**Kick-off: six-axis collaborative robot arm with an electric parallel gripper**

A purchasing group of state vocational colleges is tendering for robot teaching cells. The same arm will tend machines in small workshops. We plan for 5,000 a year.

**Work.** The arm carries 5 kg, tool included, with the load's centre up to 100 mm off the tool face. It reaches 850 mm from the base axis to the tool's axis. Every joint makes a full turn either way, at 180°/s under light load. Repeatability is ±0.05 mm. Students will teach insertion by feel, so the arm must measure contact forces at the tool up to 150 N in any direction.

**Gripper.** It handles parts up to 55 mm wide and 0.7 kg. The first exercise piece has a cross bar 40 mm wide and 21 mm high, which must not tilt in the grip. While the gripper works, 24 V at 0.5 A must stay free at the tool for the college's own instruments.

**Safety.** People work beside it: ISO 10218-1 and ISO/TS 15066 apply. If power fails, arm and grip must hold with full load.

**Fits.** The colleges' benches have four M8 threads on a 132 mm circle and two 8 mm pins on 134 mm; the foot must stay within a 180 mm circle. The tool face follows ISO 9409-1-50-4-M6. The existing cabinet gives 24 V and 48 V DC and an RS-485 bus; its 48 V breaker passes 12 A continuously and 25 A for two seconds. Typical draw is 200 W.

**Surroundings and care.** Workshops have dust and coolant mist, so the arm is sealed to IP54. Arm and gripper together weigh at most 25 kg. A college technician must be able to change a joint's electronics with the arm on its bench, and take the gripper off with hand tools without opening it.

**Means.** We have machining, sheet metal work, electronics assembly and a test hall. Suppliers cover castings, forgings, extrusions, plastics, rubber, printing, gear cutting, heat treatment and coatings, besides catalogue drives, bearings and connectors.

## Design

**What the load does to the joints**

The worst pose is the arm stretched out level, with the load as far beyond the first wrist axis as the hand allows: √(99.7² + 199.6²) = 223 mm. The load then hangs 425 + 392.2 + 223 = 1,040 mm from the shoulder axis and asks 5 × 9.81 × 1.04 = 51 N m. With the arm's own links, and the gripper counted on top of the 5 kg, I estimate 121 N m, still to be tested. At the first wrist joint the load asks 10.9 N m, or about 12 with the links beyond, and about 14 if the gripper comes on top of the 5 kg there too.

**Links that pass each other**

With both links in one plane, the forearm meets the upper arm when it folds. I set them side by side, 131.2 mm apart. The hand still reaches back into the upper arm's plane, so it meets the upper arm about 15° before the elbow is folded flat. The 86 and 74 mm tubes pass at 131.2 − 43 − 37 = 51 mm and their flared ends beside the elbow at 131.2 − 58 − 44 = 29 mm, both more than the 25 mm a finger needs. Turning wrist 2 brings the tool flange past its neck at 99.7 − 38 − 38 = 24 mm and the gripper at 9, where a finger can be trapped, so the new wrists need more offset.

Wrist 2's housing has a port 27 mm longer than the other wrists'. With the hand folded back, wrist 3's barrel then clears the forearm tube by about 50 mm; the short port would leave about 23.

With the tool plumb, the level arm reaches √(916.9² + 133.3²) = 927 mm from the base axis, so at 850 mm the elbow is still bent.

**Two joint sizes**

One size throughout would put 116 mm housings at the hand, where their weight loads every other joint. Six sizes would split the volume. I use three large joints and three small ones of the same build, 15,000 of each a year. The elbow must be large: the load alone asks 5 × 9.81 × 0.615 = 30 N m there, and a small joint is rated for 14.

**Torque without play**

A planetary gear with 3 arcmin of play moves the tool 0.74 mm at 850 mm, which rules it out. Direct drive would need 125 / 1.8 = 69 times the torque of a motor that fits. So each joint has a strain wave gear of 101:1 with a crossed roller bearing built in, and a frameless motor on a hollow shaft.

- **Large joint:** 1.77 N m × 101 × 0.7 efficiency = 125 N m rated. The drive stops at 150; the gear allows 140 on average and 204 at peak.
- **Small joint:** 14 N m rated, 28 at peak.

At 180°/s the motors turn at 3,030 rpm. Each joint has an encoder on the motor and an absolute one on the output. One count of the output's 18 bits is 2π × 850 / 262,144 = 0.02 mm at full reach.

**Holding when the supply goes**

A brake that clamps the shaft directly needs a large magnet. Instead, a small solenoid holds up a pin, which drops between the four spokes of a star on the motor shaft. The star sits in a slipping clutch, which limits the blow. The clutch's mean radius gives 2 × 0.15 × 470 N × 17.5 mm = 2.5 N m; I count on 2.3, and on 1.5 if it gets greasy. The shoulder's load puts 121 / 101 = 1.2 N m on it. Catching a moving arm can still put about 2.3 × 101 = 232 N m on the gear, over its 204 peak, so the drives brake the arm by its motors first wherever there is power.

The price is a drop. The motor may turn up to a quarter turn before a spoke catches, 0.9° at the joint or 16 mm at 1,040 mm, plus the pin's fall; elbow and first wrist joint can add 13. From 140°/s the 5 kg alone, ½ × 5 × 2.54² = 16 J, make the clutch slip 16 / ((2.3 − 1.2) × 101) = 0.144 rad, or 150 mm. Less slip means a harder blow, so clutch and gear must be matched anew.

Six 150 ohm coils held at 48 V would burn 6 × 15.4 = 92 W, nearly half the typical draw. A short full pulse pulls each pin up, and a quarter duty then holds it with about 1 W.

**Seams between the links**

Axial flange bolts would need a collar wider than the housing. Here each link enters the next as a spigot, clocked by a dowel and held by radial countersunk screws under a rubber band. At a large seam 150 N m of twist puts 150 / 0.0535 / 12 = 234 N on each M4; as bending it puts up to twice that on one. An O-ring seals each spigot, a lip seal each turning output and a foam gasket each cap.

**Cast, turned or moulded**

The six T-shaped housings are die-cast in A380, 30,000 a year, with 2.8 or 2.5 mm walls and 1.2° draft; bearing, gear and motor seats are machined. The elbow counterpart is a narrowing bend whose inside no slide could leave, so it is A356, gravity-cast round a sand core with 6 mm walls. Foot, tube ends and tool flange are round and are turned from 6061. Output flanges are 7075, caps moulded in PP.

The upper arm is an 86 × 3 mm tube of 6061. Stress is low, 150,000 / 14,500 mm³ = 10 MPa at the thinned ends against about 95 in fatigue; stiffness decides. A 60 mm tube of the same wall would bend three times as far.

**Wires through joints that turn**

Drives in the cabinet would need 18 motor wires through the arm, besides the encoders'. With a drive board in each joint, two power wires and a bus pair run from board to board. They pass each joint through a hollow axle with a 15 mm bore, 9 mm in the wrists, and take the full turn by twisting, so no slip ring is needed; how many turns they last must be tested. AWG16 runs to the elbow behind the cabinet's breaker; thinner wire beyond it sits behind a 5 A fuse, and the tool's behind 1.6 A.

The gripper draws up to 0.6 A at 24 V, which is all that the tool socket gives. So the gripper takes the cabinet's 24 V by its own cable outside the arm, with a loop over each joint, and the socket stays free.

**Feeling and gripping**

A bought six-axis sensor, rated for 200 N and 10 N m, carries a separate tool plate. The load's moment on it is about 5 × 9.81 × 0.11 = 5.4 N m.

In the gripper a gear motor turns one pinion between two racks, so the jaws stay centred. It can give 0.25 / 0.0045 / 2 = 28 N a jaw; the current limit holds it to 25. With friction of 0.3 the grip carries 15 N, twice the weight of 0.7 kg. Coolant can lower that friction to 0.1, and the part then slips out. The motor needs a slower gear, for 0.7 × 9.81 × 2 / (2 × 0.1) = 69 N a jaw. At the cross bar that tips each carriage with 69 × 0.065 = 4.5 N m, about all that its size bears, so the rails must be a size larger and the gripper roomier; the fingers must be checked. A 21.3 mm groove in each printed finger keeps the cross bar level, and a brake on the motor is meant to keep the grip without power.

**Building and opening it**

Each joint is built complete with its board before it joins the arm, and the arm grows outward from the foot. Once the tool flange is on, the caps close over the plugs; the gripper and its cable come last. Plugs pass the axles, so the harnesses between the joints are finished and tested beforehand. With a cap off and the wires' ties cut, heat plate, magnet ring and board lift out in turn, and a knob frees the brake by hand. The brake pin leaves with the board, so the arm must be propped first. Forgotten, that drops the arm on the technician, so solenoid and pin must be fixed to the end plate instead, where the brake stays shut without the board. A bracket for them, a gap in the board that passes the 11 by 12 mm solenoid, and a plug in place of its soldered joint are to be worked out. Four radial screws and a plug release the closed gripper.

**Check against the brief**

- **5 kg at 850 mm:** to be tested hot, with the larger sensor, the stronger wrists and the changed gripper on. Without those changes I estimate 121 of 125 N m at the shoulder and about 12 of 14 at the first wrist joint; both margins are thin. The shoulder's 4 N m carry only 0.4 kg more out there; if the changes weigh more, it needs a stronger motor.
- **Reach:** met, 927 mm at most with the tool plumb.
- **Full turn either way:** missed at the elbow, where the hand meets the upper arm about 15° before the fold is flat, and at the shoulder, where the bench is in the way. There is no cheap cure, so the buyer must be asked whether the remaining range will do. The joints as such turn 360° either way without hard stops; their output encoders are absolute over one turn only, so each drive must store its turn in memory that lasts without power, and the technician sets it anew after changing a board or freeing a brake by hand. The gripper's outside cable is another weak spot: far out in the range it bends to 15 to 25 mm where 33 is advisable, so programs that go there every cycle will wear it early. It needs longer loops or a suppler cable.
- **180°/s under light load:** to be tested. At rated torque I expect 140 from the large joints.
- **±0.05 mm:** to be tested.
- **Contact force:** met along the tool's axis, where 150 N and the load's weight make 199 of 200 N, but missed for a downward force far out: at 850 mm, 150 N ask 150 × 0.84 = 126 N m of the shoulder and the 5 kg another 41, and its drive stops at 150. There is no cheap cure, so the buyer must be asked whether less will do there. Missed sideways at the fingertips: they are 187 mm from the sensor, whose 10 N m allow 10 / 0.187 = 53 N there. The sensor must be one of at least 150 × 0.187 + 5.4 = 33.5 N m, which may be less fine; what it adds in thickness and weight comes off the thin margins at the shoulder and the first wrist joint. The sensor alone is no cure: 150 N there also asks 150 × 0.277 = 41.6 N m of the first two wrist joints, which push with 28 at most, or 28 / 0.277 = 101 N. Stronger wrists have to be worked out with it, and what their weight asks of the shoulder.
- **Parts of 55 mm and 0.7 kg:** 55 mm met, with 65 mm of opening; 0.7 kg met dry, missed with coolant on the part.
- **Level cross bar:** met within the groove's 0.3 mm of play, 0.7° over the 24 mm finger.
- **24 V at 0.5 A left free:** met, 0.6 A.
- **ISO 10218-1 and ISO/TS 15066:** not shown. The risk assessment and the safety functions' reliability must be worked out, and the contact forces measured.
- **Holding without power:** met on calculation for the arm at rest, 1.2 of 1.5 N m with a greasy clutch; the drop and the overload on the gears stay open until clutch and gear are matched and tested. For the grip it isn't shown: its brake's torque and the force lost to gear play must be worked out.
- **Bench and tool faces:** met. The foot is 149 mm across and its cable bush reaches 81.5 mm from the axis, inside the 90 allowed.
- **Cabinet:** 12 A continuous is met by the wiring, whose plugs bear 15, and the bus is RS-485. I estimate 17 A for a second in a full lift, under the 25 allowed. The typical 200 W is to be tested.
- **IP54:** to be tested on the arm. The gripper is open below and is not covered; mist reaches its board and motor, so both need sealing.
- **25 kg:** met as drawn, 21.5 kg.
- **Electronics changed on the bench, gripper off unopened:** the gripper is met by the layout. The electronics are missed until the brake stays shut without the board: they can be changed with the arm propped, but a forgotten prop drops it. Nothing clocks the magnet ring on its axle, so the joint's zero must be set again after a change.
- **5,000 a year:** the processes suit it, but the hours for 30,000 joints must be worked out; tooling is not costed.

The model that follows still has the old brake mounting, clutches, gripper gear, jaw rails, sensor, wrists and outside cable, and its gripper's board and motor are unsealed. All eight must be changed, and the buyer must have accepted the remaining range and the lower force far out, before it is released.

design.py (build123d, millimetres) builds the pieces and their assembly, and ends with product, the parts list, where each made piece names the folder of its shop programs. Its other words: bodies: what moves as one, the first standing still; joins: how the copies of a body hold; joints: a tree, each at 0 in the pose drawn; stops: copies that meet at the end of a range; couples: gears, screws, belts and cables; order: each copy with the way it comes from, and how far; show: about six seconds of the product at work; stands: false if it is held, hung or bolted down; mounted: what a wall, door or bench holds; yearly: how many are made in a year; spec: the ratings, loads, sizes and flows of such a product; drives: what moves each axis; tools: tool points with their payload; harnesses: wires and cables with their ends, holds and runs, cut to length. Part 1 of 3:

FILE: design.py
"""Six-axis collaborative arm, 5 kg payload and 850 mm reach, with an electric parallel gripper."""
import math
from collections import defaultdict
from functools import cache

from build123d import *


class Sizes:
    """A named set of sizes."""

    def __init__(self, **sizes):
        self.__dict__.update(sizes)


# ------------------------------------------------------------------ axes and pose
SHOULDER_HEIGHT = 162.5
SHOULDER_OFFSET = 137.8
UPPER_ARM = 425
ELBOW_OFFSET = 131.2
FOREARM = 392.2
WRIST_1_OFFSET = 126.7
WRIST_2_OFFSET = 99.7
TOOL_OFFSET = 99.6
BASE_TURN = -50
SHOULDER_LEAN = 37.5
ELBOW_BEND = 71.5
WRIST_1_TURN = SHOULDER_LEAN + ELBOW_BEND + 90
WRIST_2_TURN = -90
JAW_HEADING = -75

# ------------------------------------------------------------------ fits and standard sizes
SEAM_GAP = 0.8  # between a lip and the housing that turns beside it
SPIGOT_PLAY = 0.04
PRESS = 0.03  # interference on the diameter, between ground faces
BOND = 0.06  # glue gap on the diameter
LEAD_IN = 0.3
STOCK = 0.5  # left on castings for machining
DRAFT = 1.2
BAND_SUNK, BAND_PROUD, BAND_GRIP = 1.3, 0.2, 1.2
SINK_ROOM = 1  # beside a band, where the seam screws' countersink runs out
SLIDE_RING_T = 0.5
SEAL_GRIP = 0.2  # a side, of a rotary seal's lip and back
SPIGOT_CORD, GROOVE_W, GROOVE_DEPTH, GROOVE_BACK = 1, 1.3, 0.75, 1.4  # O-ring in each spigot, behind the lip's end
CORD_STRETCH = 0.02  # keeps an O-ring down in its groove
LIP_LEAD, LIP_LEAD_ANGLE = 0.8, 30  # eases the O-ring into the lip
DOWEL, DOWEL_GRIP = (3, 6), 0.02  # clocks each seam, tube end and the force sensor; its hole is reamed so much under
KEY_Z, KEY_NOTCH = 4.8, (3.05, 3.6, 6.6)  # a lip's dowel, and the spigot's notch for it: wide, in from the rim, deep
PITCH = {2: 0.4, 2.5: 0.45, 3: 0.5, 4: 0.7, 6: 1, 8: 1.25}
CLEARANCE = {2: 2.4, 2.5: 2.9, 3: 3.4, 4: 4.5, 6: 6.6, 8: 8.5}
CAP_HEAD = {2: (3.8, 1.5), 2.5: (4.5, 2), 3: (5.5, 2.5), 4: (7, 3), 6: (10, 5)}  # ISO 4762: head, key
SUNK_HEAD = 2.24  # ISO 10642: head over thread diameter
NUTS = {3: (5.5, 2.4), 4: (7, 3.2), 8: (13, 4)}  # ISO 4032, and ISO 4035 for M8: across flats, height
# Every screw, nut and standoff is set with medium thread lock, which also seals the threads that run through and the seam screws' cones.

# ------------------------------------------------------------------ seams: a spigot in a lip, a dowel, radial screws, a band over them
LARGE_SEAM = Sizes(name="Large", r=58, lip=12.5, band=9.5, bore=107, play=0.1, screw=4, screw_z=7.6, length=10, count=12)
ELBOW_SEAM = Sizes(name="Forearm", r=44, lip=12.5, band=9.5, bore=79, play=0.08, screw=4, screw_z=7.6, length=10, count=10)
SMALL_SEAM = Sizes(name="Small", r=38, lip=9.5, band=7, bore=68, play=0.08, screw=2.5, screw_z=5.4, length=8, count=12)
for seam in (LARGE_SEAM, ELBOW_SEAM, SMALL_SEAM):
    seam.seat = seam.band + SINK_ROOM
    seam.seat_z = seam.lip - seam.seat  # below the band's seat the lip keeps the link's full diameter

# ------------------------------------------------------------------ joint modules: z from output to cap, +x to the side port
LARGE = Sizes(
    name="Large", seam=LARGE_SEAM, out=62, crotch=5, blend=30, rim=40.5, slant=19, wall=2.8,
    crown=69, crown_tilt=5, crown_flat=(-30, 42, 38),  # flat of the cap: back, front, half width
    gear=Sizes(size=25, d=110, seat=-24, ring=23, circle=102, count=12, screw=4, screw_length=30, race=92, face=-58,
               spline_d=85, spline=10, out_circle=75, hat=63.5, cam=10, torque=(140, 204), grams=(620, 640, 180)),
    motor=Sizes(d=85, stack=17, winding=5.5, bore=63, rim=2.2, hub=51, torque=1.8, amps=11.8, grams=(405, 204)),
    bearing=Sizes(name="6805", bore=25, d=37, w=7, split=29, spring=2),  # sealed on both sides
    # The clutch slips at 2.3 N m, and at 1.5 if greasy (friction 0.15 and 0.1); arm and payload put 1.1 on the shaft.
    brake=Sizes(seat=30, d=40, t=2, spring=(0.7, 1, 1.7), newtons=470, clip=(1.5, 28.6, 3.5, 5), stem=6, catch=11, guide=(10, 10)),
    seal=(102, 111, 5), nose_seal=(22, 28, 4), pocket=(82.5, 8), axle=(18, 15), sleeve=(92, 15), pilot=2, plate_t=6.5,
    cap_screws=[(48.5, 45, 18), (48.5, -45, 18), (48.5, 135, 10), (48.5, -135, 10)],  # radius, angle, length of the post
    post_r=48.5, post_angles=(45, -45, 135, -135), pin_r=31, pin_angle=180, wheel_d=42, magnet_d=34, track_r=13.5, notch=42, hub=24,
    socket_r=35, sockets=dict(J1=266, J2=246, J3=72, J4=91, J5=290, J6=112), bundle=3.7,
    loop_z=60, tails=dict(axle=(55, 62), port=(62, 80), outlet=(55, 62), motor=112), leads=("AWG16", 11.6),
    rated=125, peak=150)  # rated: 1.77 N m of the motor through a gear of 70% efficiency; peak: the drive's limit, 13.9 A
SMALL = Sizes(
    name="Small", seam=SMALL_SEAM, out=48, crotch=4, blend=20, rim=26, slant=22, wall=2.5,
    crown=54, crown_tilt=2, crown_flat=(-24, 28, 27),
    gear=Sizes(size=14, d=70, seat=-21.5, ring=15, circle=64, count=8, screw=3, screw_length=20, race=56, face=-45,
               spline_d=50, spline=7, out_circle=44, hat=35.6, cam=6, torque=(14, 36), grams=(190, 165, 30)),
    motor=Sizes(d=50, stack=14, winding=4, bore=35, rim=1.6, hub=26, torque=0.42, amps=4.4, grams=(122, 68)),
    bearing=Sizes(name="6803", bore=17, d=26, w=5, split=19.8, spring=1.4),  # sealed on both sides
    # The clutch slips at 0.4 N m, and at 0.26 if greasy; hand and payload put 0.14 on the shaft.
    brake=Sizes(seat=20, d=27, t=1.5, spring=(0.4, 0.6, 1), newtons=120, clip=(1.2, 19, 2.6, 4), stem=4, catch=9, guide=(7, 8)),
    seal=(64, 71, 4), nose_seal=(15, 21, 3), pocket=(50, 6.5), axle=(12, 9), sleeve=(56, 10), pilot=1.5, plate_t=5,
    cap_screws=[(29.5, 45, 12), (29.5, -45, 12), (22, 180, 12)],
    post_r=29.5, post_angles=(45, -45, 180), pin_r=20.5, pin_angle=132, wheel_d=28, magnet_d=29, track_r=11.25, notch=24, hub=14,
    socket_r=23, sockets=dict(J1=250, J2=225, J3=72, J4=98, J5=286, J6=203), bundle=2.5,
    loop_z=47, tails=dict(axle=(32, 36), port=(42, 55), outlet=(36, 36), motor=75), leads=("AWG22", 2.1),
    rated=14, peak=28)  # rated: the gear's limit for the average; peak: the drive's limit, 4.2 A
RATIO = 101
JOINT_SPEED = 180  # under light load; at their rated torque the large joints make 140
STACK_Z = -10.5  # stator's shoulder
HUB_TOP = -13.5  # top of the front bearing
AIR_GAP, MAGNET_OVERHANG = 0.6, 2
STATOR_SLOTS, ROTOR_POLES = 18, 20
RIB_W, PORT_RIB_W, PORT_RIB_ANGLES = 6, 2.2, (-40, 0, 40)
PORT_SHOULDER = 1.5  # the ledge that a spigot stops on
SLIDE_PLAY, ROTOR_LEAD = 0.02, 0.8  # of the front bearing and the gear in their seats; the lead-in is wider than the air gap
LEAD_Y, LEAD_NOTCH = -11, 8  # where the motor's leads leave the sleeve
STAR_SPOKES, STAR_SPOKE_W, STAR_PLAY, LINING_T, CLIP_LIFT, SPRING_GRIP = 4, 6, 0.2, 0.5, 0.5, 0.2
PIN_PLAY, GUIDE_PROUD, CATCH_Z = 0.03, 1.6, (6.2, 9.6)  # the pin lifted, over the end plate
PIN_CORE, PIN_STUD, PIN_TAIL, PIN_STROKE, POLE_Z, PLUNGER_PLAY, KNOB = 4, 3, 1.5, 4, 10, 0.3, (8, 4)  # the solenoid's plunger
SOLENOID, SOLENOID_OHMS = (11, 12, 15), 150
BOARD_POST, PLATE_POST, BOARD_T, HEAT_PLATE_T = 10, 6, 1.6, 2
STANDOFFS = {"Short standoff M3x6": (PLATE_POST, 3), "Standoff M3x6": (PLATE_POST, 6), "Long standoff M3x10": (BOARD_POST, 12),
             "Standoff M3x10": (10, 6), "Standoff M3x12": (12, 6), "Standoff M3x18": (18, 6)}  # hexagon, stud
SENSOR_GAP, WHEEL_T, MAGNET_GAP, MAGNET_T, AXLE_STEP, AXLE_COLLAR = 1.6, 1, 1.4, 3.5, 1, 5.5
TAB_W, TAB_WAIST, TAB_HEAD, TAB_BEND, TAB_WINDOW = 4, 4, (6.5, 2), 2, (16, 12.5)  # the wires are tied to two tabs of the heat plate
HEAT_BLOCK, HEAT_BLOCK_X, HEAT_BLOCK_SCREWS = (12, 32, 9.2), 35, 13  # between a large bridge and the end plate
WIRE_CLIP = Sizes(bore=2.1, t=0.5, w=6, reach=5.5, tail=2.75, corner=2)  # holds the tool's wires on wrist 3's output
FET_HEIGHT = 1.1
GASKET_T, GASKET_SET, GASKET_W, CAP_GAP, CAP_WASHER = 3, 2, 3.2, 0.7, 0.5  # closed-cell foam, inside the cap's skirt
CAP_WALL, CAP_BEAD, CAP_BEAD_H, CAP_POCKET = 2, 1.3, 3.5, 7.4
LARGE.port = SHOULDER_OFFSET - LARGE.out - SEAM_GAP
SMALL.port = WRIST_2_OFFSET - SMALL.out - SEAM_GAP
LONG_PORT = WRIST_1_OFFSET - SMALL.out - SEAM_GAP  # wrist 2's neck
LARGE.pad, SMALL.pad = (33.5, 14, 24), (19.3, 7.4, 15)  # thermal pad over the bridge: x, length, width
for m in (LARGE, SMALL):
    m.r = m.seam.r
    m.flange_z = -m.out - SEAM_GAP - m.seam.lip
    m.floor_z = m.flange_z + m.pocket[1]
    m.web_z = STACK_Z - m.motor.winding - 1
    m.rear_z = m.sleeve[1] - m.pilot
    m.plate_z = m.sleeve[1] + m.plate_t
    m.plate_r = m.post_r + 4
    m.clip_z = m.plate_z + CLIP_LIFT
    m.spring_z = m.clip_z + m.brake.clip[0]
    m.star_z = m.spring_z + m.brake.spring[1] + LINING_T
    m.board_z = m.plate_z + BOARD_POST
    m.heat_z = m.board_z + BOARD_T + PLATE_POST
    m.heat_top = m.heat_z + HEAT_PLATE_T
    m.shaft_top = m.board_z - SENSOR_GAP
    m.magnet_z = m.board_z + BOARD_T + MAGNET_GAP
    m.nose_z = m.gear.face - m.nose_seal[2]
    m.tie_x = (0, m.notch + 6.5)
    m.wire_x = m.notch + 4.5
    m.lead_z = STACK_Z + m.motor.stack + m.motor.winding / 2 + 0.5
    m.plate_angles = (90, -90)

# ------------------------------------------------------------------ foot, tubes, elbow, tool flange
FOOT_D, FOOT_RIM, FOOT_BORE = 149, 12, 104
FOOT_TOP = SHOULDER_HEIGHT - LARGE.out - SEAM_GAP
FOOT_CIRCLE, FOOT_BOLT, FOOT_PIN, FOOT_PIN_DEPTH, SCALLOP = 132, 8, 8, 8, 18
FOOT_PIN_R, SCALLOP_R = FOOT_CIRCLE / 2 + 1, FOOT_CIRCLE / 2  # a scallop takes an ISO 7089 washer
COVER_D, COVER_T, COVER_RECESS, COVER_CIRCLE = 121, 2, 4, 113
COVER_CORD, COVER_STEP = 1.5, (107.4, 1.15)  # O-ring under the cover, and its seat
CABLE_Z, CABLE_D, CABLE_HOLE = 17, 8, 12
BENCH_HOLE = (130, -58)
EARTH_STUD = (15, 30)
UPPER_TUBE = Sizes(d=86, bore=80, seat=80.5)
FORE_TUBE = Sizes(d=74, bore=69, seat=69.5)
TUBE_PLUG = 20  # bonded length, with a flush dowel at its middle on the arm's inner side
UPPER_END = Sizes(seam=LARGE_SEAM, tube=UPPER_TUBE, collar=6, flare=14, sweep=22, wall=8, dowel=0)
ELBOW_END = Sizes(seam=ELBOW_SEAM, tube=FORE_TUBE, collar=4, flare=10, sweep=16, wall=8, dowel=0)
WRIST_END = Sizes(seam=SMALL_SEAM, tube=FORE_TUBE, collar=3, flare=3, sweep=8, wall=6, dowel=180)
for end in (UPPER_END, ELBOW_END, WRIST_END):
    end.length = end.seam.lip + SEAM_GAP + end.collar + end.flare
ELBOW_TOP = ELBOW_OFFSET - LARGE.out - SEAM_GAP - LARGE_SEAM.lip  # the counterpart's two shoulders
ELBOW_SIDE, ELBOW_WALL, ELBOW_STOCK = 62, 6, 1.5
ELBOW_MOUTHS = ((LARGE_SEAM, ELBOW_TOP, Plane.XZ, Axis.Z), (ELBOW_SEAM, ELBOW_SIDE, Plane.ZX, Axis.X))
UPPER_TUBE.length = UPPER_ARM - 2 * (LARGE.port - LARGE_SEAM.lip + UPPER_END.length)
FORE_TUBE.length = FOREARM - ELBOW_SIDE - ELBOW_END.length - (SMALL.port - SMALL_SEAM.lip + WRIST_END.length)
TOOL_TOP = TOOL_OFFSET - SMALL.out - SEAM_GAP
TOOL_SPIGOT, TOOL_STEP, TOOL_RECESS, TOOL_CIRCLE, TOOL_SCREW, TOOL_PIN = 63, 6.5, 31.5, 50, 6, 6  # ISO 9409-1-50-4-M6
TOOL_PLATE_T, TOOL_WEB, TOOL_WEB_HOLE, TOOL_ROOM = 10, 4, 26, 64
PLATE_SEAT, PLATE_CORD, PLATE_GROOVE = 63.4, 1.5, (61, TOOL_SPIGOT, 7.2, 9.2)  # the tool plate floats in a soft O-ring
FORCE_SENSOR = Sizes(d=60, t=9, pilot=(12, 1.5), hub_circle=39, rim_circle=53, count=6, web=5.8, thread=7, slot=4)
SENSOR_TOP = TOOL_PLATE_T + FORCE_SENSOR.t
TOOL_FLOOR = SENSOR_TOP + TOOL_WEB
TOOL_BOARD_D, TOOL_BOARD_HOLE, TOOL_POST_R, TOOL_POST_ANGLES = 58, 10, 24.5, (90, 210, 330)
SOCKET_Z, SOCKET_FLAT, SOCKET_FLAT_H, SOCKET_PITCH, SOCKET_TAIL = 33, 36.5, 11, 1, 7  # M8 socket, IEC 61076-2-104
TOOL_SEAM = (75.2, 2 * SMALL.r, 38.6, 39.8)  # the fine seam line under the band: root, outside, from, to

# ------------------------------------------------------------------ gripper: z = 0 on the tool face, jaws along x
ADAPTER_D, ADAPTER_T, ADAPTER_SKIRT = 77, 22, 6
COUPLING_T, COUPLING_WEB, COUPLING_BORE, COUPLING_ANGLES = 14, 7.5, 10.5, (18, 108, 198, 288)  # stays on the arm, inside the adapter
COUPLING_PILOT, COUPLING_NECK = 3, 26  # centres it in the ISO 9409-1 recess; the bore through that pilot
TOOL_DOWEL_L, TOOL_DOWEL_UP, ADAPTER_KEY = 22, 5, (6.2, 4)  # runs through the coupling into a drilled hole of the adapter, which it only keys
ADAPTER_PILOT, ADAPTER_BORE, ADAPTER_SCREWS = 36, 32, (26, 7)  # the motor stands up into the bore
GRIP_L, GRIP_W, GRIP_TOP_L, GRIP_SLOPE, GRIP_BOTTOM, GRIP_WALL = 105, 52, 68, -46, -100, 2.5
GRIP_WINDOW, SHUT_OFF = (44, 26), 4  # the window's sides lean as the die's halves do where they meet
GRIP_SCREWS, GRIP_SCREW_Z = (45.5, 18.5), -44.5
DECK_Z, DECK_T, DECK_L, DECK_W, DECK_BEND = -66.5, 3, 98, 43.6, 3
DECK_NECK, DECK_RELIEF, DECK_EAR = 24, 1.5, 48.4  # the flaps bend on necks between flat ears
RAIL_Y, RAIL_L, RAIL_X, RAIL_PITCH, RAIL_H, CARRIAGE_X, CARRIAGE_H, CARRIAGE_HOLES = 13.2, 70, -5, 15, 4.8, -3, 8, (13, 12)
RAIL_W, CARRIAGE_W, RAIL_DOWEL, RAIL_DOWEL_OUT, RACK_LIP = 7, 17, (2, 6), 1.2, 1.6  # each rail lies on two dowels, each rack's lip on its carriage
RACK_X, RACK_T, RACK_BACK, TOOTH, PINION_TEETH, BACKLASH = (-19, 32), 6, 22.5, 0.5, 18, 0.05
RACK_Z = DECK_Z - DECK_T - CARRIAGE_H
PINION_R = TOOTH * PINION_TEETH / 2
PINION_HUB = (7.5, 7)
GRIP_MOTOR = Sizes(d=22, gearbox=21.7, length=53.7, encoder=6.3, brake=11, ear=14.5, pilot=12, shaft=4, reach=12, flat=1.5, flat_length=8, circle=17, screw=2.5)
GRIP_BOARD, GRIP_BOARD_X, GRIP_POSTS = (31, 27), -29.5, ((11, 8), (11, -8))  # the posts' studs end between the rails
FINGER_T, FINGER_W, FINGER_TOP_W, FINGER_BACK, FINGER_FOOT, FINGER_SCREWS = 12, 24, 36, 21, 9, (9.5, 15.5)
FINGER_Z = (-101, -112, -122, -177)  # top of the block, start and end of the taper, tip
BAR, BAR_Z, PEG_D, PEG_END = (40, 140, 21), -127, 32, -250
FINGER_GROOVE = (21.3, 1.5)  # keeps the cross bar square
JAW_SHUT = BAR[0] / 2 - FINGER_GROOVE[1]
JAW_OPEN = DECK_L / 2 - DECK_T - RACK_X[1]
PLUG_EXIT, PLUG_TURN = (24, 0, 20), 75  # the angled M8 plug: where the cable leaves it, and how it is clocked
TOOL_CABLE_D, TIE_W, TIE_T, TIE_HEAD = 4.4, 4.8, 1.3, (5, 8, 7.5)
HOLDER_D, HOLDER_RIM, HOLDER_TOP, HOLDER_EYE = 16, 0.8, 5, 5  # stick-on cable holder: pad, its edge, its flat, height of the cable
# What holds the gripper's cable: on what radius, how far along and how far round its link, and the cable's angle to the hoop.
FORE_TIE = Sizes(r=FORE_TUBE.d / 2, at=180, turn=190, skew=40)
UPPER_TIE = Sizes(r=UPPER_TUBE.d / 2, at=225, turn=165, skew=180)
PLAIN_TIE = Sizes(r=UPPER_TUBE.d / 2, at=277, turn=135)
TOOL_HOLDER = Sizes(r=SMALL.r, at=-35, turn=85, skew=-95)  # behind wrist 3's housing
NECK_HOLDER = Sizes(r=SMALL.r, at=-70, turn=50, skew=-40)  # under wrist 2's neck
WRIST_HOLDER = Sizes(r=SMALL.r, at=-80, turn=130, skew=0)  # beside it
ELBOW_HOLDER = Sizes(r=UPPER_TUBE.d / 2, at=245, turn=5, skew=-110)  # on the upper tube's inner side
SHOULDER_HOLDER = Sizes(r=UPPER_TUBE.d / 2, at=130, turn=-10, skew=-150)  # lower on that side
BASE_HOLDER = Sizes(r=LARGE.r, at=20, turn=100, skew=-175)
# Cable between the holds. Each joint has a loop of its own, which lets it make a full turn either way.
TOOL_LOOP, NECK_LOOP, NECK_RUN = 665, 620, 63  # over wrists 3 and 2, behind the tool flange
WRIST_LOOP = 610
ELBOW_LOOP = 795  # it curls between the upper tube and the forearm's path
UPPER_ARM_RUNS = (191, 177)  # once round the upper tube, before and after its tie
SHOULDER_LOOP, BASE_LOOP = 705, 645  # behind the arm
TOOL_PINS = [("TOOL_A", "white"), ("TOOL_B", "brown"), ("IN_1", "green"), ("IN_0", "yellow"), ("+24V", "grey"), ("OUT_1", "pink"), ("OUT_0", "blue"), ("GND", "red")]
SENSOR_LEADS = [("+3V3", "red"), ("GND", "black"), ("FORCE_TX", "white"), ("FORCE_RX", "green")]
GRIP_MOTOR_LEADS = [("MOTOR_1", "red"), ("MOTOR_2", "white"), ("+3V3", "blue"), ("GND", "black"), ("ENCODER_A", "yellow"), ("ENCODER_B", "green"),
                    ("+24V", "orange"), ("BRAKE_COIL", "brown")]

UP = (Align.CENTER, Align.CENTER, Align.MIN)
DOWN = (Align.CENTER, Align.CENTER, Align.MAX)
OUTWARD = (Align.MIN, Align.CENTER)
FLIP = Rot(180, 0, 0)
ALONG_X = Rot(0, 90, 0)


# ================================================================== features that many pieces share
def sin(angle):
    return math.sin(math.radians(angle))


def cos(angle):
    return math.cos(math.radians(angle))


def tan(angle):
    return math.tan(math.radians(angle))


def polar(r, angle, z=0):
    return (r * cos(angle), r * sin(angle), z)


def bolt_circle(d, count, z=0):
    """Evenly spaced points, symmetric about the x axis and off it."""
    return [polar(d / 2, (k + 0.5) * 360 / count, z) for k in range(count)]


def four_corners(x, y, z):
    return [(i * x, j * y, z) for i in (1, -1) for j in (1, -1)]


def contour(profile):
    """A turned profile as (diameter, z, arc radius). Its corners are (d, z), (d, z, chamfer) or (d, z, 0, radius of the arc that ends there)."""
    points = []
    for k, (d, z, *more) in enumerate(profile):
        if more and more[0]:
            for other in (profile[k - 1], profile[(k + 1) % len(profile)]):
                step = more[0] / math.hypot((other[0] - d) / 2, other[1] - z)
                points.append((d + (other[0] - d) * step, z + (other[1] - z) * step, 0))
        else:
            points.append((d, z, more[1] if len(more) > 1 else 0))
    return points


def half_section(profile, plane=Plane.XZ):
    """The sketch that is revolved to give a turned piece."""
    points = contour(profile)
    with BuildSketch(plane, mode=Mode.PRIVATE) as sketch:
        with BuildLine():
            for (d0, z0, _), (d1, z1, radius) in zip(points, points[1:] + points[:1]):
                if radius:
                    RadiusArc((d0 / 2, z0), (d1 / 2, z1), radius)
                else:
                    Line((d0 / 2, z0), (d1 / 2, z1))
        make_face()
    return sketch.sketch


def ring_profile(bore, d, z0, z1, edge=0):
    return [(bore, z0, edge), (d, z0, edge), (d, z1, edge), (bore, z1, edge)]


def make_turned(profile):
    with BuildPart() as piece:
        revolve(half_section(profile), Axis.Z)
    return piece.part


def taper(depth):
    """What draft takes off a diameter over a depth."""
    return 2 * depth * tan(DRAFT)


def lip_d(seam):
    return 2 * (seam.r - BAND_SUNK)


def seam_screws(seam, shoulder=Location()):
    """The screw heads of a seam, z outward. The seam's own z runs from its shoulder through the lip."""
    return [shoulder * Rot(0, 0, (k + 0.5) * 360 / seam.count) * Pos(lip_d(seam) / 2, 0, seam.screw_z) * ALONG_X for k in range(seam.count)]


def countersunk_hole(d, depth=4.5):
    """For an ISO 10642 head that lies flush at z = 0."""
    head = SUNK_HEAD * d
    return make_turned([(0, -depth), (CLEARANCE[d], -depth), (CLEARANCE[d], (CLEARANCE[d] - head) / 2), (head + 0.4, 0.2), (0, 0.2)])


def pin_hole(d, depth):
    """Blind, upward from z = 0, ending in the drill's point."""
    return make_turned([(0, 0), (d, 0), (d, depth), (0, depth + 0.3 * d)])


def lip_profile(seam, z):
    """A finished lip on a shoulder at z, from the band's seat over the top to its inner root."""
    top = z + seam.lip
    return [(lip_d(seam), z + seam.seat_z), (lip_d(seam), top), (seam.bore + 2 * LIP_LEAD * tan(LIP_LEAD_ANGLE), top), (seam.bore, top - LIP_LEAD), (seam.bore, z)]


def seam_dowel(seam, shoulder=Location()):
    """Where a seam's dowel enters the lip, z outward."""
    return shoulder * Pos(lip_d(seam) / 2, 0, KEY_Z) * ALONG_X


def lip_holes(seam, shoulder):
    with BuildPart(mode=Mode.PRIVATE) as holes:
        with Locations(*seam_screws(seam, shoulder)):
            add(countersunk_hole(seam.screw))
        with Locations(seam_dowel(seam, shoulder)):
            Cylinder((DOWEL[0] - DOWEL_GRIP) / 2, 8)
    return holes.part


def key_notch(seam, z):
    """For the lip's dowel, in a spigot whose end face lies at z."""
    width, inward, depth = KEY_NOTCH
    with BuildPart(mode=Mode.PRIVATE) as notch:
        with BuildSketch(Plane.XY.offset(z)):
            SlotCenterPoint((seam.bore / 2, 0), (seam.bore / 2 - inward, 0), width)
        extrude(amount=depth)
    return notch.part


def cast_lip_profile(seam, z):
    """The lip's outside as cast, solid."""
    top, d = z + seam.lip + STOCK, lip_d(seam) + 2 * STOCK
    return [(0, z + seam.seat_z), (d + taper(seam.seat), z + seam.seat_z), (d, top), (0, top)]


def lip_waste(seam, z):
    """All that the mill takes from round a cast lip."""
    top, d = z + seam.lip + 2, 2 * seam.r + 2
    return [(0, z), *lip_profile(seam, z)[::-1], (d, z + seam.seat_z), (d, top), (0, top)]


# ================================================================== joint housing
def rim_plane(m, lift=0):
    return Plane((0, 0, m.rim), (cos(m.slant), 0, sin(m.slant)), (-sin(m.slant), 0, cos(m.slant))).offset(lift)


@cache
def housing_skin(m, port):
    """Barrel and side port as one loft through T-shaped sections, whose blend widens from the crotch to the flanks."""
    sections, shoulder = [], port - m.seam.lip
    for k in range(-8, 9):
        angle = 87 * k / 8
        half, low, high = m.r * cos(angle), -m.out - 30, m.r + 30
        with BuildSketch(Plane.XZ.offset(-m.r * sin(angle)), mode=Mode.PRIVATE) as tee:
            Polygon((-half, low), (half, low), (half, -half), (port + 5, -half), (port + 5, half), (half, half), (half, high), (-half, high), align=None)
            fillet(tee.vertices().sort_by_distance((half, 0, 0))[:2], m.crotch + (m.blend - m.crotch) * (1 - cos(angle)))
        sections.append(tee.sketch.face().outer_wire())
    with BuildPart(mode=Mode.PRIVATE) as skin:
        add(Solid.make_loft(sections))
        split(bisect_by=Plane.XY.offset(-m.out - STOCK))
        split(bisect_by=Plane.YZ.offset(shoulder + m.seam.seat_z), keep=Keep.BOTTOM)
        split(bisect_by=rim_plane(m), keep=Keep.BOTTOM)
        revolve(half_section(cast_lip_profile(m.seam, shoulder), Plane.ZX), Axis.X)
    return skin.part


def shell_bore(m, z):
    """The barrel's inner diameter above the web."""
    return 2 * (m.r - m.wall) - taper(m.rim + m.r * tan(m.slant) - z)


@cache
def motor_room(m):
    """What the slide from the cap's side leaves hollow: round the stator sleeve and its ribs, and inside it."""
    top, high, motor, bearing = m.sleeve[1] + STOCK, m.r + 12, m.motor, m.bearing
    seat_z, hub_d = HUB_TOP - bearing.w - bearing.spring + STOCK, bearing.d + 6
    stator_d, seat_d, winding_d = motor.d - 2 * STOCK, bearing.d - 2 * STOCK, motor.d - 2.4
    with BuildPart(mode=Mode.PRIVATE) as room:
        revolve(half_section([
            (0, high), (shell_bore(m, high), high), (shell_bore(m, m.web_z), m.web_z, 0.8), (m.sleeve[0] + taper(top - m.web_z), m.web_z, 0.8),
            (m.sleeve[0], top), (stator_d, top), (stator_d - taper(top - STACK_Z), STACK_Z + STOCK), (winding_d, STACK_Z + STOCK),
            (winding_d - taper(8), m.web_z, 0.8), (hub_d + taper(8), m.web_z, 0.8), (hub_d, HUB_TOP), (seat_d, HUB_TOP),
            (seat_d - taper(12), seat_z), (bearing.split + 0.8, seat_z), (bearing.split + 0.5, m.gear.seat - STOCK), (0, m.gear.seat - STOCK)]), Axis.Z)
        for angle in m.post_angles + m.plate_angles:  # ribs that take the end plate's screws
            with BuildSketch(Plane.YZ.rotated((0, 0, angle)).offset(motor.d / 2 + 1)):
                with Locations((0, top)):
                    Trapezoid(RIB_W + taper(top - m.web_z), top - m.web_z + 1, 90 - DRAFT, align=(Align.CENTER, Align.MAX))
            extrude(amount=m.r - motor.d / 2, mode=Mode.SUBTRACT)
        with BuildSketch(Plane.YZ.rotated((0, 0, lead_angle(m))).offset(motor.d / 2 - 3)):  # notch for the motor's leads
            with Locations((0, top + 1)):
                Trapezoid(LEAD_NOTCH + 1, top + 3.5 - m.lead_z, 87, rotation=180, align=(Align.CENTER, Align.MIN))
        extrude(amount=8)
    return room.part


def lead_angle(m):
    return math.degrees(math.atan2(LEAD_Y, m.wire_x))


@cache
def gear_room(m):
    """What the slide from the output's side leaves hollow."""
    d, mouth, floor = m.gear.d - 2 * STOCK, -m.out - 5, m.gear.seat - STOCK
    return make_turned([(0, mouth), (d + taper(5), mouth), (d - taper(floor + m.out), floor, 0.8), (0, floor)])


@cache
def port_room(m, port):
    """What the slide in the side port leaves hollow, up to the gear's wall and the motor's room."""
    seam, shoulder = m.seam, port - m.seam.lip
    throat, high = seam.bore - 2 * PORT_SHOULDER, m.r + 12
    with BuildPart(mode=Mode.PRIVATE) as room:
        revolve(half_section([(0, 0), (throat - taper(shoulder), 0), (throat + taper(seam.lip + 5), port + 5), (0, port + 5)], Plane.ZX), Axis.X)
        revolve(half_section([(0, -high), (2 * m.r, -high), (2 * m.r, m.web_z - 1), (shell_bore(m, m.web_z + 1), m.web_z + 1),
                              (shell_bore(m, high), high), (0, high)], Plane.YZ), Axis.Z, mode=Mode.SUBTRACT)
        for angle in PORT_RIB_ANGLES:  # ribs between the port and the gear's wall
            with BuildSketch(Plane.YZ.offset(m.r + 2).rotated((angle, 0, 0))):
                with Locations((0, -0.85 * m.r)):
                    SlotOverall(0.4 * m.r, PORT_RIB_W, rotation=90)
            extrude(amount=-0.35 * m.r, taper=-DRAFT, mode=Mode.SUBTRACT)
    return room.part


def housing_threads(m):
    """Tapped holes as (mouth, way, thread, depth)."""
    return ([(p, (0, 0, 1), m.gear.screw, m.web_z - m.gear.seat + 1.5) for p in bolt_circle(m.gear.circle, m.gear.count, m.gear.seat)]
            + [(polar(m.post_r, a, m.sleeve[1]), (0, 0, -1), 3, 8) for a in m.post_angles + m.plate_angles])


def tapped_holes(threads):
    """Threads at their major diameter, each with the tap drill's run-on below it."""
    with BuildPart(mode=Mode.PRIVATE) as holes:
        for mouth, way, d, depth in threads:
            with Locations(Plane(mouth, z_dir=way)):
                Cylinder(d / 2, depth, align=UP)
                Cylinder((d - PITCH[d]) / 2, depth + 2 * PITCH[d], align=UP)
    return holes.part


def make_housing(m, port):
    seam, gear, bearing, top, seat = m.seam, m.gear, m.bearing, m.sleeve[1], m.bearing.d + SLIDE_PLAY
    shoulder, seal_z, seat_z = port - seam.lip, -m.out + 0.5 + m.seal[2], HUB_TOP - bearing.w - bearing.spring
    with BuildPart() as housing:
        add(housing_skin(m, port))
        for room in (motor_room(m), port_room(m, port), gear_room(m)):
            add(room, mode=Mode.SUBTRACT)
        revolve(half_section([  # end face, seal seat and gear bore
            (0, -m.out - 2), (2 * m.r + 2, -m.out - 2), (2 * m.r + 2, -m.out), (m.seal[1], -m.out, LEAD_IN), (m.seal[1], seal_z),
            (gear.d + SLIDE_PLAY, seal_z, LEAD_IN), (gear.d + SLIDE_PLAY, gear.seat), (0, gear.seat)]), Axis.Z, mode=Mode.SUBTRACT)
        revolve(half_section([  # end plate's face, stator seat and front bearing seat
            (0, top + 2), (2 * m.plate_r + 1, top + 2), (2 * m.plate_r + 1, top), (m.motor.d + BOND, top, LEAD_IN), (m.motor.d + BOND, STACK_Z),
            (seat + 2 * ROTOR_LEAD, STACK_Z), (seat + 2 * ROTOR_LEAD, HUB_TOP), (seat, HUB_TOP - ROTOR_LEAD), (seat, seat_z), (0, seat_z)]), Axis.Z, mode=Mode.SUBTRACT)
        revolve(half_section(lip_waste(seam, shoulder), Plane.ZX), Axis.X, mode=Mode.SUBTRACT)
        add(lip_holes(seam, ALONG_X * Pos(0, 0, shoulder)), mode=Mode.SUBTRACT)
        add(tapped_holes(housing_threads(m)), mode=Mode.SUBTRACT)
    return housing.part


# ================================================================== cap, gasket, band, slide ring
def oval(back, front, half_width):
    """An ellipse through two points of the xz plane."""
    back, front = Vector(back[0], 0, back[1]), Vector(front[0], 0, front[1])
    centre, along, across = (back + front) / 2, (front - back) / 2, Vector(0, half_width, 0)
    quarters = zip((along, across, -along, -across), (across, -along, -across, along))
    return Wire([Edge.make_bezier(centre + a, centre + a + b, centre + b, weights=[1, cos(45), 1]) for a, b in quarters])


@cache
def cap_dome(m, wall=0):
    """The cap's body, lofted from its slanted rim to its nearly level crown; with a wall, the room inside."""
    sections, r = [], m.r + 0.4 - wall
    back, front, half = m.crown_flat
    for k in range(-1, 8):
        angle = 80 * k / 7
        rise = sin(angle) / sin(80)
        inward = 0.88 * ((1 - cos(max(angle, 0))) / (1 - cos(80))) ** 1.5 + 0.12 * rise
        ends = [-r + (back + wall / 3 + r) * inward, r + (front - wall / 3 - r) * inward]
        heights = [(m.rim + x * tan(m.slant)) * (1 - rise) + (m.crown - wall + x * tan(m.crown_tilt)) * rise for x in ends]
        sections.append(oval(*zip(ends, heights), r + (half - wall / 3 - r) * inward))
    return Solid.make_loft(sections)


def cap_notches(m, width, lift):
    """Drafted notches that run outward from each cap screw."""
    with BuildPart(mode=Mode.PRIVATE) as notches:
        for r, angle, post in m.cap_screws:
            with BuildSketch(Plane.XY.offset(m.heat_top + post + lift).rotated((0, 0, angle))):
                SlotCenterPoint((r + 12, 0), (r, 0), width)
            extrude(amount=20, taper=-3)
    return notches.part


def rim_oval(m, r, lift):
    return oval(*((x, m.rim + x * tan(m.slant) + lift) for x in (-r, r)), r)


@cache
def cap_outside(m):
    rim = [rim_oval(m, r, lift) for r, lift in ((m.r + CAP_BEAD, 0), (m.r + CAP_BEAD - 0.2, CAP_BEAD_H), (m.r - 2, CAP_BEAD_H + 1.5))]
    with BuildPart(mode=Mode.PRIVATE) as outside:
        add(cap_dome(m))
        add(Solid.make_loft(rim, ruled=True))
        split(bisect_by=rim_plane(m, CAP_GAP))
        add(cap_notches(m, CAP_POCKET, CAP_WALL), mode=Mode.SUBTRACT)
    return outside.part


@cache
def cap_inside(m):
    with BuildPart(mode=Mode.PRIVATE) as inside:
        add(cap_dome(m, CAP_WALL))
        add(Solid.make_loft([rim_oval(m, m.r + 0.2, 0), rim_oval(m, m.r + 0.1, GASKET_SET / cos(m.slant))], ruled=True))  # the gasket's seat
        add(cap_notches(m, CAP_POCKET + 3.2, 0), mode=Mode.SUBTRACT)
        with Locations(*[polar(r, angle, m.heat_top + post) for r, angle, post in m.cap_screws]):
            Cylinder(CLEARANCE[3] / 2, CAP_WALL, align=UP)
    return inside.part


def make_cap(m):
    with BuildPart() as cap:
        add(cap_outside(m))
        add(cap_inside(m), mode=Mode.SUBTRACT)
    return cap.part


def make_gasket(m):
    with BuildPart() as gasket:
        with BuildSketch():
            for r, mode in ((m.r - 0.1, Mode.ADD), (m.r - 0.1 - GASKET_W, Mode.SUBTRACT)):
                Ellipse(r / cos(m.slant), r, mode=mode)
        extrude(amount=GASKET_T)
    return gasket.part


def make_band(seam):
    bore, d = lip_d(seam) - BAND_GRIP, 2 * (seam.r + BAND_PROUD)
    return make_turned([(bore, 0), (d, 0, 0.5), (d, seam.band, 0.5), (bore, seam.band)])


def slide_ring_sizes(seam):
    return seam.bore + 0.4, lip_d(seam) - 0.2


def make_slide_ring(seam):
    return make_turned(ring_profile(*slide_ring_sizes(seam), 0, SLIDE_RING_T))


# ================================================================== the joint's made inner pieces
def flange_profile(m):
    spigot, back, seal, seat = m.seam.bore - m.seam.play, m.gear.face + 2, m.nose_seal[1], m.axle[0] + 0.5
    return [(m.pocket[0], m.flange_z, 0.5), (spigot, m.flange_z, LEAD_IN), (spigot, -m.out), (m.seal[0], -m.out), (m.seal[0], back, 0.5),
            (m.gear.spline_d, back, LEAD_IN), (m.gear.spline_d, m.gear.face), (seal, m.gear.face, 0.5), (seal, m.nose_z), (seat, m.nose_z),
            (seat, m.floor_z, LEAD_IN), (m.pocket[0], m.floor_z)]


def spigot_threads(seam, z, depth):
    """The radial threads of a spigot whose end face lies at z."""
    return [(polar(seam.bore / 2, a, z + seam.screw_z), polar(-1, a), seam.screw, depth)
            for a in ((k + 0.5) * 360 / seam.count for k in range(seam.count))]


def groove_root(seam):
    return seam.bore - 2 * GROOVE_DEPTH


def spigot_groove(seam, z):
    """The O-ring's groove in a spigot whose end face lies at z, as (root, outside, from, to)."""
    middle = z + seam.lip - GROOVE_BACK
    return groove_root(seam), seam.bore, middle - GROOVE_W / 2, middle + GROOVE_W / 2


def flange_threads(m):
    """Blind, and a little deeper than the screws reach."""
    seam = m.seam
    return spigot_threads(seam, m.flange_z, seam.length - (lip_d(seam) - seam.bore) / 2 + 1.6 * PITCH[seam.screw])


def make_flange(m):
    with BuildPart() as flange:
        revolve(half_section(flange_profile(m)), Axis.Z)
        revolve(half_section(ring_profile(*spigot_groove(m.seam, m.flange_z))), Axis.Z, mode=Mode.SUBTRACT)
        with Locations(*bolt_circle(m.gear.out_circle, m.gear.count, m.gear.face)):
            Hole(CLEARANCE[m.gear.screw] / 2)
        add(tapped_holes(flange_threads(m)), mode=Mode.SUBTRACT)
        add(key_notch(m.seam, m.flange_z), mode=Mode.SUBTRACT)
    return flange.part


def axle_profile(m):
    """It stands square on its collar, and runs half a millimetre clear of the motor shaft."""
    d, bore = m.axle
    seat, foot, top = d + 0.5 - SPIGOT_PLAY, m.floor_z - 1.5, m.magnet_z + MAGNET_T
    return [(bore, foot, 0.8), (d + AXLE_COLLAR, foot, LEAD_IN), (d + AXLE_COLLAR, m.floor_z), (seat, m.floor_z), (seat, m.nose_z), (d, m.nose_z + 0.5),
            (d, m.magnet_z), (d - AXLE_STEP - SLIDE_PLAY, m.magnet_z), (d - AXLE_STEP - SLIDE_PLAY, top, LEAD_IN), (bore, top, LEAD_IN)]


def make_axle(m):
    return make_turned(axle_profile(m))


def shaft_seats(m):
    """Ground seats as (diameter, from, to): seal land, wave generator, front bearing, rear bearing."""
    cam_low, cam_top, journal = m.gear.face + 1, m.gear.face + 1 + m.gear.cam, m.bearing.bore + 0.01
    return [(m.nose_seal[0], m.nose_z + 0.6, cam_low), (m.bearing.bore - 1 + PRESS, cam_low, cam_top), (journal, cam_top, HUB_TOP), (journal, m.rear_z, m.shaft_top)]


def shaft_profile(m, grinding=0):
    (nose, end, _), (cam, low, cam_top), (journal, *_), _ = [(d + grinding, a, b) for d, a, b in shaft_seats(m)]
    rotor, shoulder, bore = m.motor.hub - BOND, m.bearing.split - 0.4, m.axle[0] + 1
    start, stop = STACK_Z - MAGNET_OVERHANG, STACK_Z + m.motor.stack + MAGNET_OVERHANG
    return [(bore, end), (nose, end, 0.5), (nose, low), (cam, low, LEAD_IN), (cam, cam_top),
            (journal, cam_top), (journal, HUB_TOP), (shoulder, HUB_TOP), (shoulder, start),
            (rotor, start, LEAD_IN), (rotor, stop), (m.motor.hub + 1.5, stop), (m.motor.hub + 1.5, stop + 2), (shoulder, stop + 2), (shoulder, m.rear_z),
            (journal, m.rear_z), (journal, m.shaft_top, LEAD_IN), (bore, m.shaft_top, LEAD_IN)]


def make_motor_shaft(m):
    return make_turned(shaft_profile(m))


def end_plate_profile(m):
    top, pilot, bearing = m.sleeve[1], m.motor.d + BOND - SPIGOT_PLAY, m.bearing
    seat = bearing.d + 0.02  # bonded, so that this bearing takes the wave generator's thrust both ways
    return [(seat, m.rear_z, LEAD_IN), (pilot, m.rear_z, LEAD_IN), (pilot, top), (2 * m.plate_r, top, LEAD_IN), (2 * m.plate_r, m.plate_z, LEAD_IN),
            (bearing.d - 3, m.plate_z), (bearing.d - 3, m.rear_z + bearing.w), (seat, m.rear_z + bearing.w)]


def make_end_plate(m):
    with BuildPart() as plate:
        revolve(half_section(end_plate_profile(m)), Axis.Z)
        split(bisect_by=Plane.YZ.offset(m.notch), keep=Keep.BOTTOM)  # the wires pass this flat
        with Locations(*[polar(m.post_r, a, m.plate_z) for a in m.post_angles + m.plate_angles]):
            Hole(CLEARANCE[3] / 2)
        with Locations(polar(m.pin_r, m.pin_angle, m.plate_z)):  # for the brake pin's guide
            Hole((m.brake.guide[0] - DOWEL_GRIP) / 2)
        for head in heat_block_screws(m):
            with Locations(head):
                add(countersunk_hole(3, m.plate_z - m.rear_z), mode=Mode.SUBTRACT)
    return plate.part


def heat_block_screws(m):
    """Their heads, under the end plate. A wrist's bridge loses 0.3 W and needs no block."""
    return [Pos(HEAT_BLOCK_X, side * HEAT_BLOCK_SCREWS, m.rear_z) * FLIP for side in (1, -1) if m is LARGE]


def heat_block_threads():
    return [((0, side * HEAT_BLOCK_SCREWS, 0), (0, 0, 1), 3, HEAT_BLOCK[2] + 1.5) for side in (1, -1)]


def make_heat_block():
    """Leads the bridge's 3.5 W from the vias under its switches into end plate and housing."""
    with BuildPart() as block:
        Box(*HEAT_BLOCK, align=UP)
        add(tapped_holes(heat_block_threads()), mode=Mode.SUBTRACT)
    return block.part


def collar_bore(m):
    """Its ground seat as (diameter, from, to)."""
    return m.bearing.bore + 0.01 - PRESS, m.rear_z + m.bearing.w, m.shaft_top


def collar_profile(m, grinding=0):
    """The clutch's hub: circlip, disc spring, linings and star lie under its flange, the code wheel on it. All come off as one with a puller."""
    (bore, low, top), neck, seat = collar_bore(m), m.bearing.split - 0.4, m.brake.seat
    face, wheel_z = m.star_z + m.brake.t + LINING_T, top - WHEEL_T
    return [(bore - grinding, low, LEAD_IN), (neck, low), (seat, low + (seat - neck) / 2), (seat, face), (m.brake.d, face), (m.brake.d, wheel_z),
            (seat, wheel_z), (seat, top, LEAD_IN), (bore - grinding, top)]


def clip_groove(m):
    """DIN 471, as (root, outside, from, to)."""
    return m.brake.clip[1], m.brake.seat, m.clip_z, m.spring_z + 0.1


def make_brake_collar(m):
    with BuildPart() as collar:
        revolve(half_section(collar_profile(m)), Axis.Z)
        revolve(half_section(ring_profile(*clip_groove(m))), Axis.Z, mode=Mode.SUBTRACT)
    return collar.part


def star_bore(m):
    return m.brake.seat + STAR_PLAY


def make_brake_lining(m):
    return make_turned(ring_profile(star_bore(m), m.brake.d, 0, LINING_T))


def star_outline(m):
    """Corners of the brake star as (x, y, radius)."""
    tip, root, half = m.pin_r - m.brake.stem / 2 - 0.6, m.brake.d / 2 + 0.5, STAR_SPOKE_W / 2
    spoke = [(root, -half - 2, 1.5), (tip, -half, 1), (tip, half, 1), (root, half + 2, 1.5), (root * cos(45), root * sin(45), 8)]
    return [(x * cos(a) - y * sin(a), x * sin(a) + y * cos(a), r) for a in range(0, 360, 360 // STAR_SPOKES) for x, y, r in spoke]


def rounded_outline(corners):
    with BuildSketch(mode=Mode.PRIVATE) as sketch:
        Polygon(*[c[:2] for c in corners], align=None)
        for x, y, radius in corners:
            fillet(sketch.vertices().sort_by_distance((x, y, 0))[0], radius)
    return sketch.sketch


def make_brake_star(m):
    with BuildPart() as star:
        extrude(rounded_outline(star_outline(m)), m.brake.t)
        Hole(star_bore(m) / 2)
    return star.part


def brake_stem(m):
    """Its ground length as (diameter, from, to); dropped, it fills its guide."""
    return m.brake.stem - PIN_PLAY, GUIDE_PROUD - m.brake.guide[1] + PIN_STROKE, CATCH_Z[0] - 0.5


def brake_pin_profile(m, grinding=0):
    """Guide stem and catch, lifted; z = 0 is the end plate's top."""
    (stem, tip, neck), (low, top) = brake_stem(m), CATCH_Z
    return [(0, tip), (stem + grinding, tip, LEAD_IN), (stem + grinding, neck), (stem + grinding + 1, low, 0, 0.5),
            (m.brake.catch, low, LEAD_IN), (m.brake.catch, top), (0, top)]


def brake_pin_threads():
    return [((0, 0, CATCH_Z[1]), (0, 0, -1), 2, PIN_STUD + 0.6)]


def make_brake_pin(m):
    with BuildPart() as pin:
        revolve(half_section(brake_pin_profile(m)), Axis.Z)
        add(tapped_holes(brake_pin_threads()), mode=Mode.SUBTRACT)
    return pin.part


def heat_plate_outline(m):
    """An ear for each post, and bays for the plugs and the solenoid."""
    tip, half = m.post_r + 4.3, 4.2
    root = m.hub - half / sin(45)

    def ear(a):
        return [(tip * cos(a) + k * half * sin(a), tip * sin(a) - k * half * cos(a), 4) for k in (1, -1)]

    side = [(m.notch - 0.5, 14, 2), *ear(45), (root, m.hub, 3)]
    if 180 in m.post_angles:
        side += [(-0.4 * m.hub, m.hub, 8), (-m.hub - 2, half, 3), (-tip, half, 4)]
    else:
        side += [(-root, m.hub, 3), *ear(135), (-m.hub, root, 3)]
    return side + [(x, -y, r) for x, y, r in side[::-1]]


def heat_plate_holes(m):
    posts = sorted({(m.post_r, a) for a in m.post_angles} | {(r, a) for r, a, _ in m.cap_screws})
    return [(polar(*post)[:2], CLEARANCE[3]) for post in posts]


def tab_roots(m):
    """Where the tabs start to bend up; the wires run down their rounded backs."""
    return [x - m.bundle / 2 - HEAT_PLATE_T - TAB_BEND for x in m.tie_x]


def tab_window(m):
    """The middle tab is cut from this window, which passes the plugs."""
    x, (length, width) = tab_roots(m)[0] - 1.5, TAB_WINDOW
    return [(x, -width / 2, 1), (x + length, -width / 2, 2), (x + length, width / 2, 2), (x, width / 2, 1)]


def tie_tab():
    """Bent up from x = 0, with a head that keeps the tie on."""
    outer = TAB_BEND + HEAT_PLATE_T
    with BuildPart(mode=Mode.PRIVATE) as tab:
        with BuildSketch(Plane.XZ):
            for inset, mode in ((0, Mode.ADD), (HEAT_PLATE_T, Mode.SUBTRACT)):
                with Locations((outer - inset, inset)):
                    RectangleRounded(30, 30, outer - inset, align=(Align.MAX, Align.MIN), mode=mode)
            with Locations((-2, 0)):
                Rectangle(10, outer + TAB_WAIST, align=(Align.MIN, Align.MIN), mode=Mode.INTERSECT)
        extrude(amount=TAB_W / 2, both=True)
        with Locations((outer - HEAT_PLATE_T / 2, 0, outer + TAB_WAIST)):
            Box(HEAT_PLATE_T, *TAB_HEAD, align=UP)
    return tab.part


def make_heat_plate(m):
    with BuildPart() as plate:
        extrude(rounded_outline(heat_plate_outline(m)), HEAT_PLATE_T)
        extrude(rounded_outline(tab_window(m)), HEAT_PLATE_T, mode=Mode.SUBTRACT)
        for centre, d in heat_plate_holes(m):
            with Locations(centre):
                Hole(d / 2)
        with Locations(*[(x, 0) for x in tab_roots(m)]):
            add(tie_tab())
    return plate.part


def drive_board_holes(m):
    """The post holes are wide, so that the brake pin finds its guide before the posts are tightened."""
    return [(polar(m.post_r, a)[:2], CLEARANCE[3]) for a in m.post_angles] + [(polar(m.pin_r, m.pin_angle)[:2], PIN_CORE + 0.6), ((0, 0), m.axle[0] + 1.2)]


def make_drive_board(m):
    with BuildPart() as board:
        with BuildSketch():
            Circle(m.plate_r)
            with Locations((m.notch, 0)):  # the wires pass this notch
                Rectangle(20, 2 * (4 - LEAD_Y), align=OUTWARD, mode=Mode.SUBTRACT)
            for centre, d in drive_board_holes(m):
                with Locations(centre):
                    Circle(d / 2, mode=Mode.SUBTRACT)
        extrude(amount=BOARD_T)
    return board.part


# ================================================================== the joint's bought units
def make_flexspline(m):
    """Hat-shaped flexible spline, its brim fast to the outer ring of the crossed roller bearing."""
    g = m.gear
    with BuildPart() as hat:
        revolve(half_section([
            (g.d - 0.02, g.seat - g.ring, 0.5), (g.d - 0.02, g.seat, 0.5), (g.race - 6, g.seat), (g.race - 6, g.seat - 1), (g.hat - 1, g.seat - 1),
            (g.hat - 1, g.face + 0.8), (g.hat, g.face + 0.8), (g.hat, g.seat - 1.5), (g.race + 0.2, g.seat - 1.5),
            *[(d + 0.2, z) for d, z in raceway(g)[::-1]], (g.race + 0.2, g.seat - g.ring)]), Axis.Z)
        with Locations(*bolt_circle(g.circle, g.count, g.seat)):
            Hole(CLEARANCE[g.screw] / 2)
    return hat.part

def raceway(g):
    middle = g.seat - g.ring / 2 - 1
    return [(g.race, middle - 1.5), (g.race + 3, middle), (g.race, middle + 1.5)]


def make_circular_spline(m):
    """Rigid toothed ring on the inner ring of the crossed roller bearing."""
    g = m.gear
    with BuildPart() as ring:
        revolve(half_section([
            (g.hat + 0.2, g.face), (g.spline_d - 0.02, g.face, 0.5), (g.spline_d - 0.02, g.seat - g.ring), (g.race, g.seat - g.ring), *raceway(g),
            (g.race, g.seat - 2.5), (g.hat + 3, g.seat - 2.5), (g.hat + 3, g.face + g.spline), (g.hat + 0.2, g.face + g.spline)]), Axis.Z)
        with Locations(*bolt_circle(g.out_circle, g.count, g.face)):
            Cylinder(CLEARANCE[g.screw] / 2, g.spline, align=UP, mode=Mode.SUBTRACT)
        add(tapped_holes(spline_threads(m)), mode=Mode.SUBTRACT)
    return ring.part


def spline_threads(m):
    g = m.gear
    return [(p, (0, 0, 1), g.screw, 3 * g.screw) for p in bolt_circle(g.out_circle, g.count, g.face + g.spline)]


def make_wave_generator(m):
    bore, d, low, high = m.bearing.bore - 1, m.gear.hat - 1.2, m.gear.face + 1, m.gear.face + 1 + m.gear.cam
    return make_turned([(bore, low), (d - 7, low), (d - 7, low + 1), (d - 2, low + 1), (d - 2, low), (d, low),
                        (d, high), (d - 2, high), (d - 2, high - 1), (d - 7, high - 1), (d - 7, high), (bore, high, 0.2)])


def make_stator(m):
    motor = m.motor
    with BuildPart() as stator:
        revolve(half_section(ring_profile(motor.bore + 2.6, motor.d - 2 * motor.rim, -motor.winding, motor.stack + motor.winding, 1)), Axis.Z)
        with PolarLocations(motor.bore / 2, STATOR_SLOTS, lead_angle(m) + 10):  # gaps between the coils
            Box(motor.d - motor.bore, 1, 60, mode=Mode.SUBTRACT)
        revolve(half_section(ring_profile(motor.bore, motor.d, 0, motor.stack)), Axis.Z)
    return stator.part


def make_rotor(m):
    d, high = m.motor.bore - 2 * AIR_GAP, m.motor.stack + MAGNET_OVERHANG
    with BuildPart() as rotor:
        revolve(half_section(ring_profile(m.motor.hub, d, -MAGNET_OVERHANG, high)), Axis.Z)
        with PolarLocations(d / 2, ROTOR_POLES):  # gaps between the magnets
            Box(3, 0.5, 60, mode=Mode.SUBTRACT)
    return rotor.part


def ball_track(bearing, play):
    d, middle = bearing.split + play, bearing.w / 2
    return [(d, 0), (d, middle - 1.2), (d + 1.2, middle), (d, middle + 1.2), (d, bearing.w)]


def make_inner_ring(bearing):
    return make_turned([(bearing.bore, 0, LEAD_IN), *ball_track(bearing, -0.04), (bearing.bore, bearing.w, LEAD_IN)])


def make_outer_ring(bearing):
    return make_turned([(bearing.d, 0, LEAD_IN), (bearing.d, bearing.w, LEAD_IN), *ball_track(bearing, 0.04)[::-1]])


def make_wave_washer(bearing, t=0.3):
    wave = (bearing.spring + SPRING_GRIP - t) / 2
    edges = [Edge.make_spline([polar(d / 2, a, wave + wave * cos(3 * a)) for a in range(0, 360, 10)], periodic=True) for d in (bearing.d - 4.6, bearing.d - 0.4)]
    with BuildPart() as washer:
        extrude(Face.make_surface_from_curves(*edges), t, dir=(0, 0, 1))
    return washer.part


def make_rotary_seal(shaft, seat, w):
    bore, d = shaft - 2 * SEAL_GRIP, seat + 2 * SEAL_GRIP
    return make_turned([(d, 0), (d, w, LEAD_IN), (d - 2, w), (d - 2, 1.2), (bore + 3, 1.2), (bore + 2, w - 0.8), (bore, w - 0.8), (bore, w - 1.6), (bore + 1.4, 0)])


def make_o_ring(bore, cord):
    with BuildPart() as ring:
        Torus((bore + cord) / 2, cord / 2)
    return ring.part


def make_disc_spring(brake):
    """Pressed from its free height to its working height, and drawn a little into the lining."""
    t, height, bore = brake.spring[0], brake.spring[1] + SPRING_GRIP, brake.seat + 0.4
    return make_turned([(bore, 0), (brake.d, height - t), (brake.d, height), (bore, t)])


def make_circlip(t, groove, back, lug):
    with BuildPart() as clip:
        with BuildSketch():
            with Locations((-back / 4, 0)):
                Circle(groove / 2 + 0.75 * back)
            with Locations((groove / 2 + lug - 1, 0)):
                RectangleRounded(lug + 1, 12, 1.5, align=(Align.MAX, Align.CENTER))
            with PolarLocations((groove + lug) / 2, 1):
                Rectangle(3 * lug, 4, mode=Mode.SUBTRACT)
                with Locations((-0.8, 4), (-0.8, -4)):
                    Circle(1, mode=Mode.SUBTRACT)
            Circle(groove / 2, mode=Mode.SUBTRACT)
        extrude(amount=t)
    return clip.part


def make_pin_guide(brake):
    return make_turned(ring_profile(brake.stem, brake.guide[0], GUIDE_PROUD - brake.guide[1], GUIDE_PROUD, LEAD_IN))


def make_code_wheel(m):
    return make_turned(ring_profile(m.brake.seat + BOND, m.wheel_d, m.shaft_top - WHEEL_T, m.shaft_top, LEAD_IN))


def output_ring_threads(m):
    return [((m.magnet_d / 2, 0, MAGNET_T / 2), (-1, 0, 0), 2, (m.magnet_d - m.axle[0] + AXLE_STEP) / 2 + 0.2)]


def make_output_ring(m):
    """Its two magnetic tracks look down at the board; a set screw holds it on the axle's shoulder."""
    with BuildPart() as ring:
        revolve(half_section(ring_profile(m.axle[0] - AXLE_STEP, m.magnet_d, 0, MAGNET_T, 0.2)), Axis.Z)
        add(tapped_holes(output_ring_threads(m)), mode=Mode.SUBTRACT)
    return ring.part


def make_solenoid():
    length, width, height = SOLENOID
    with BuildPart() as frame:
        Box(length, width, height, align=UP)
        with Locations((0, 0, 1)):
            Box(length, width - 2, height - 2, align=UP, mode=Mode.SUBTRACT)
            Cylinder(width / 2 - 1.2, height - 2, align=UP)  # coil
        for d, depth in ((PIN_CORE, POLE_Z), (PIN_TAIL, height)):
            Cylinder((d + PLUNGER_PLAY) / 2, depth, align=UP, mode=Mode.SUBTRACT)
    return frame.part


def make_plunger():
    """Drawn in; z = 0 on the brake pin. The knob's neck ends its stroke, and pulling the knob frees the brake when the cap is off."""
    base = BOARD_POST + BOARD_T - CATCH_Z[1]
    pole, stop = base + POLE_Z, base + SOLENOID[2] + PIN_STROKE
    knob = stop + KNOB[1]
    return make_turned([(0, -PIN_STUD), (2, -PIN_STUD, 0.2), (2, 0), (PIN_CORE, 0), (PIN_CORE, pole), (PIN_TAIL, pole), (PIN_TAIL, stop),
                        (3, stop), (3, knob), (KNOB[0], knob), (KNOB[0], knob + 1, LEAD_IN), (0, knob + 1)])
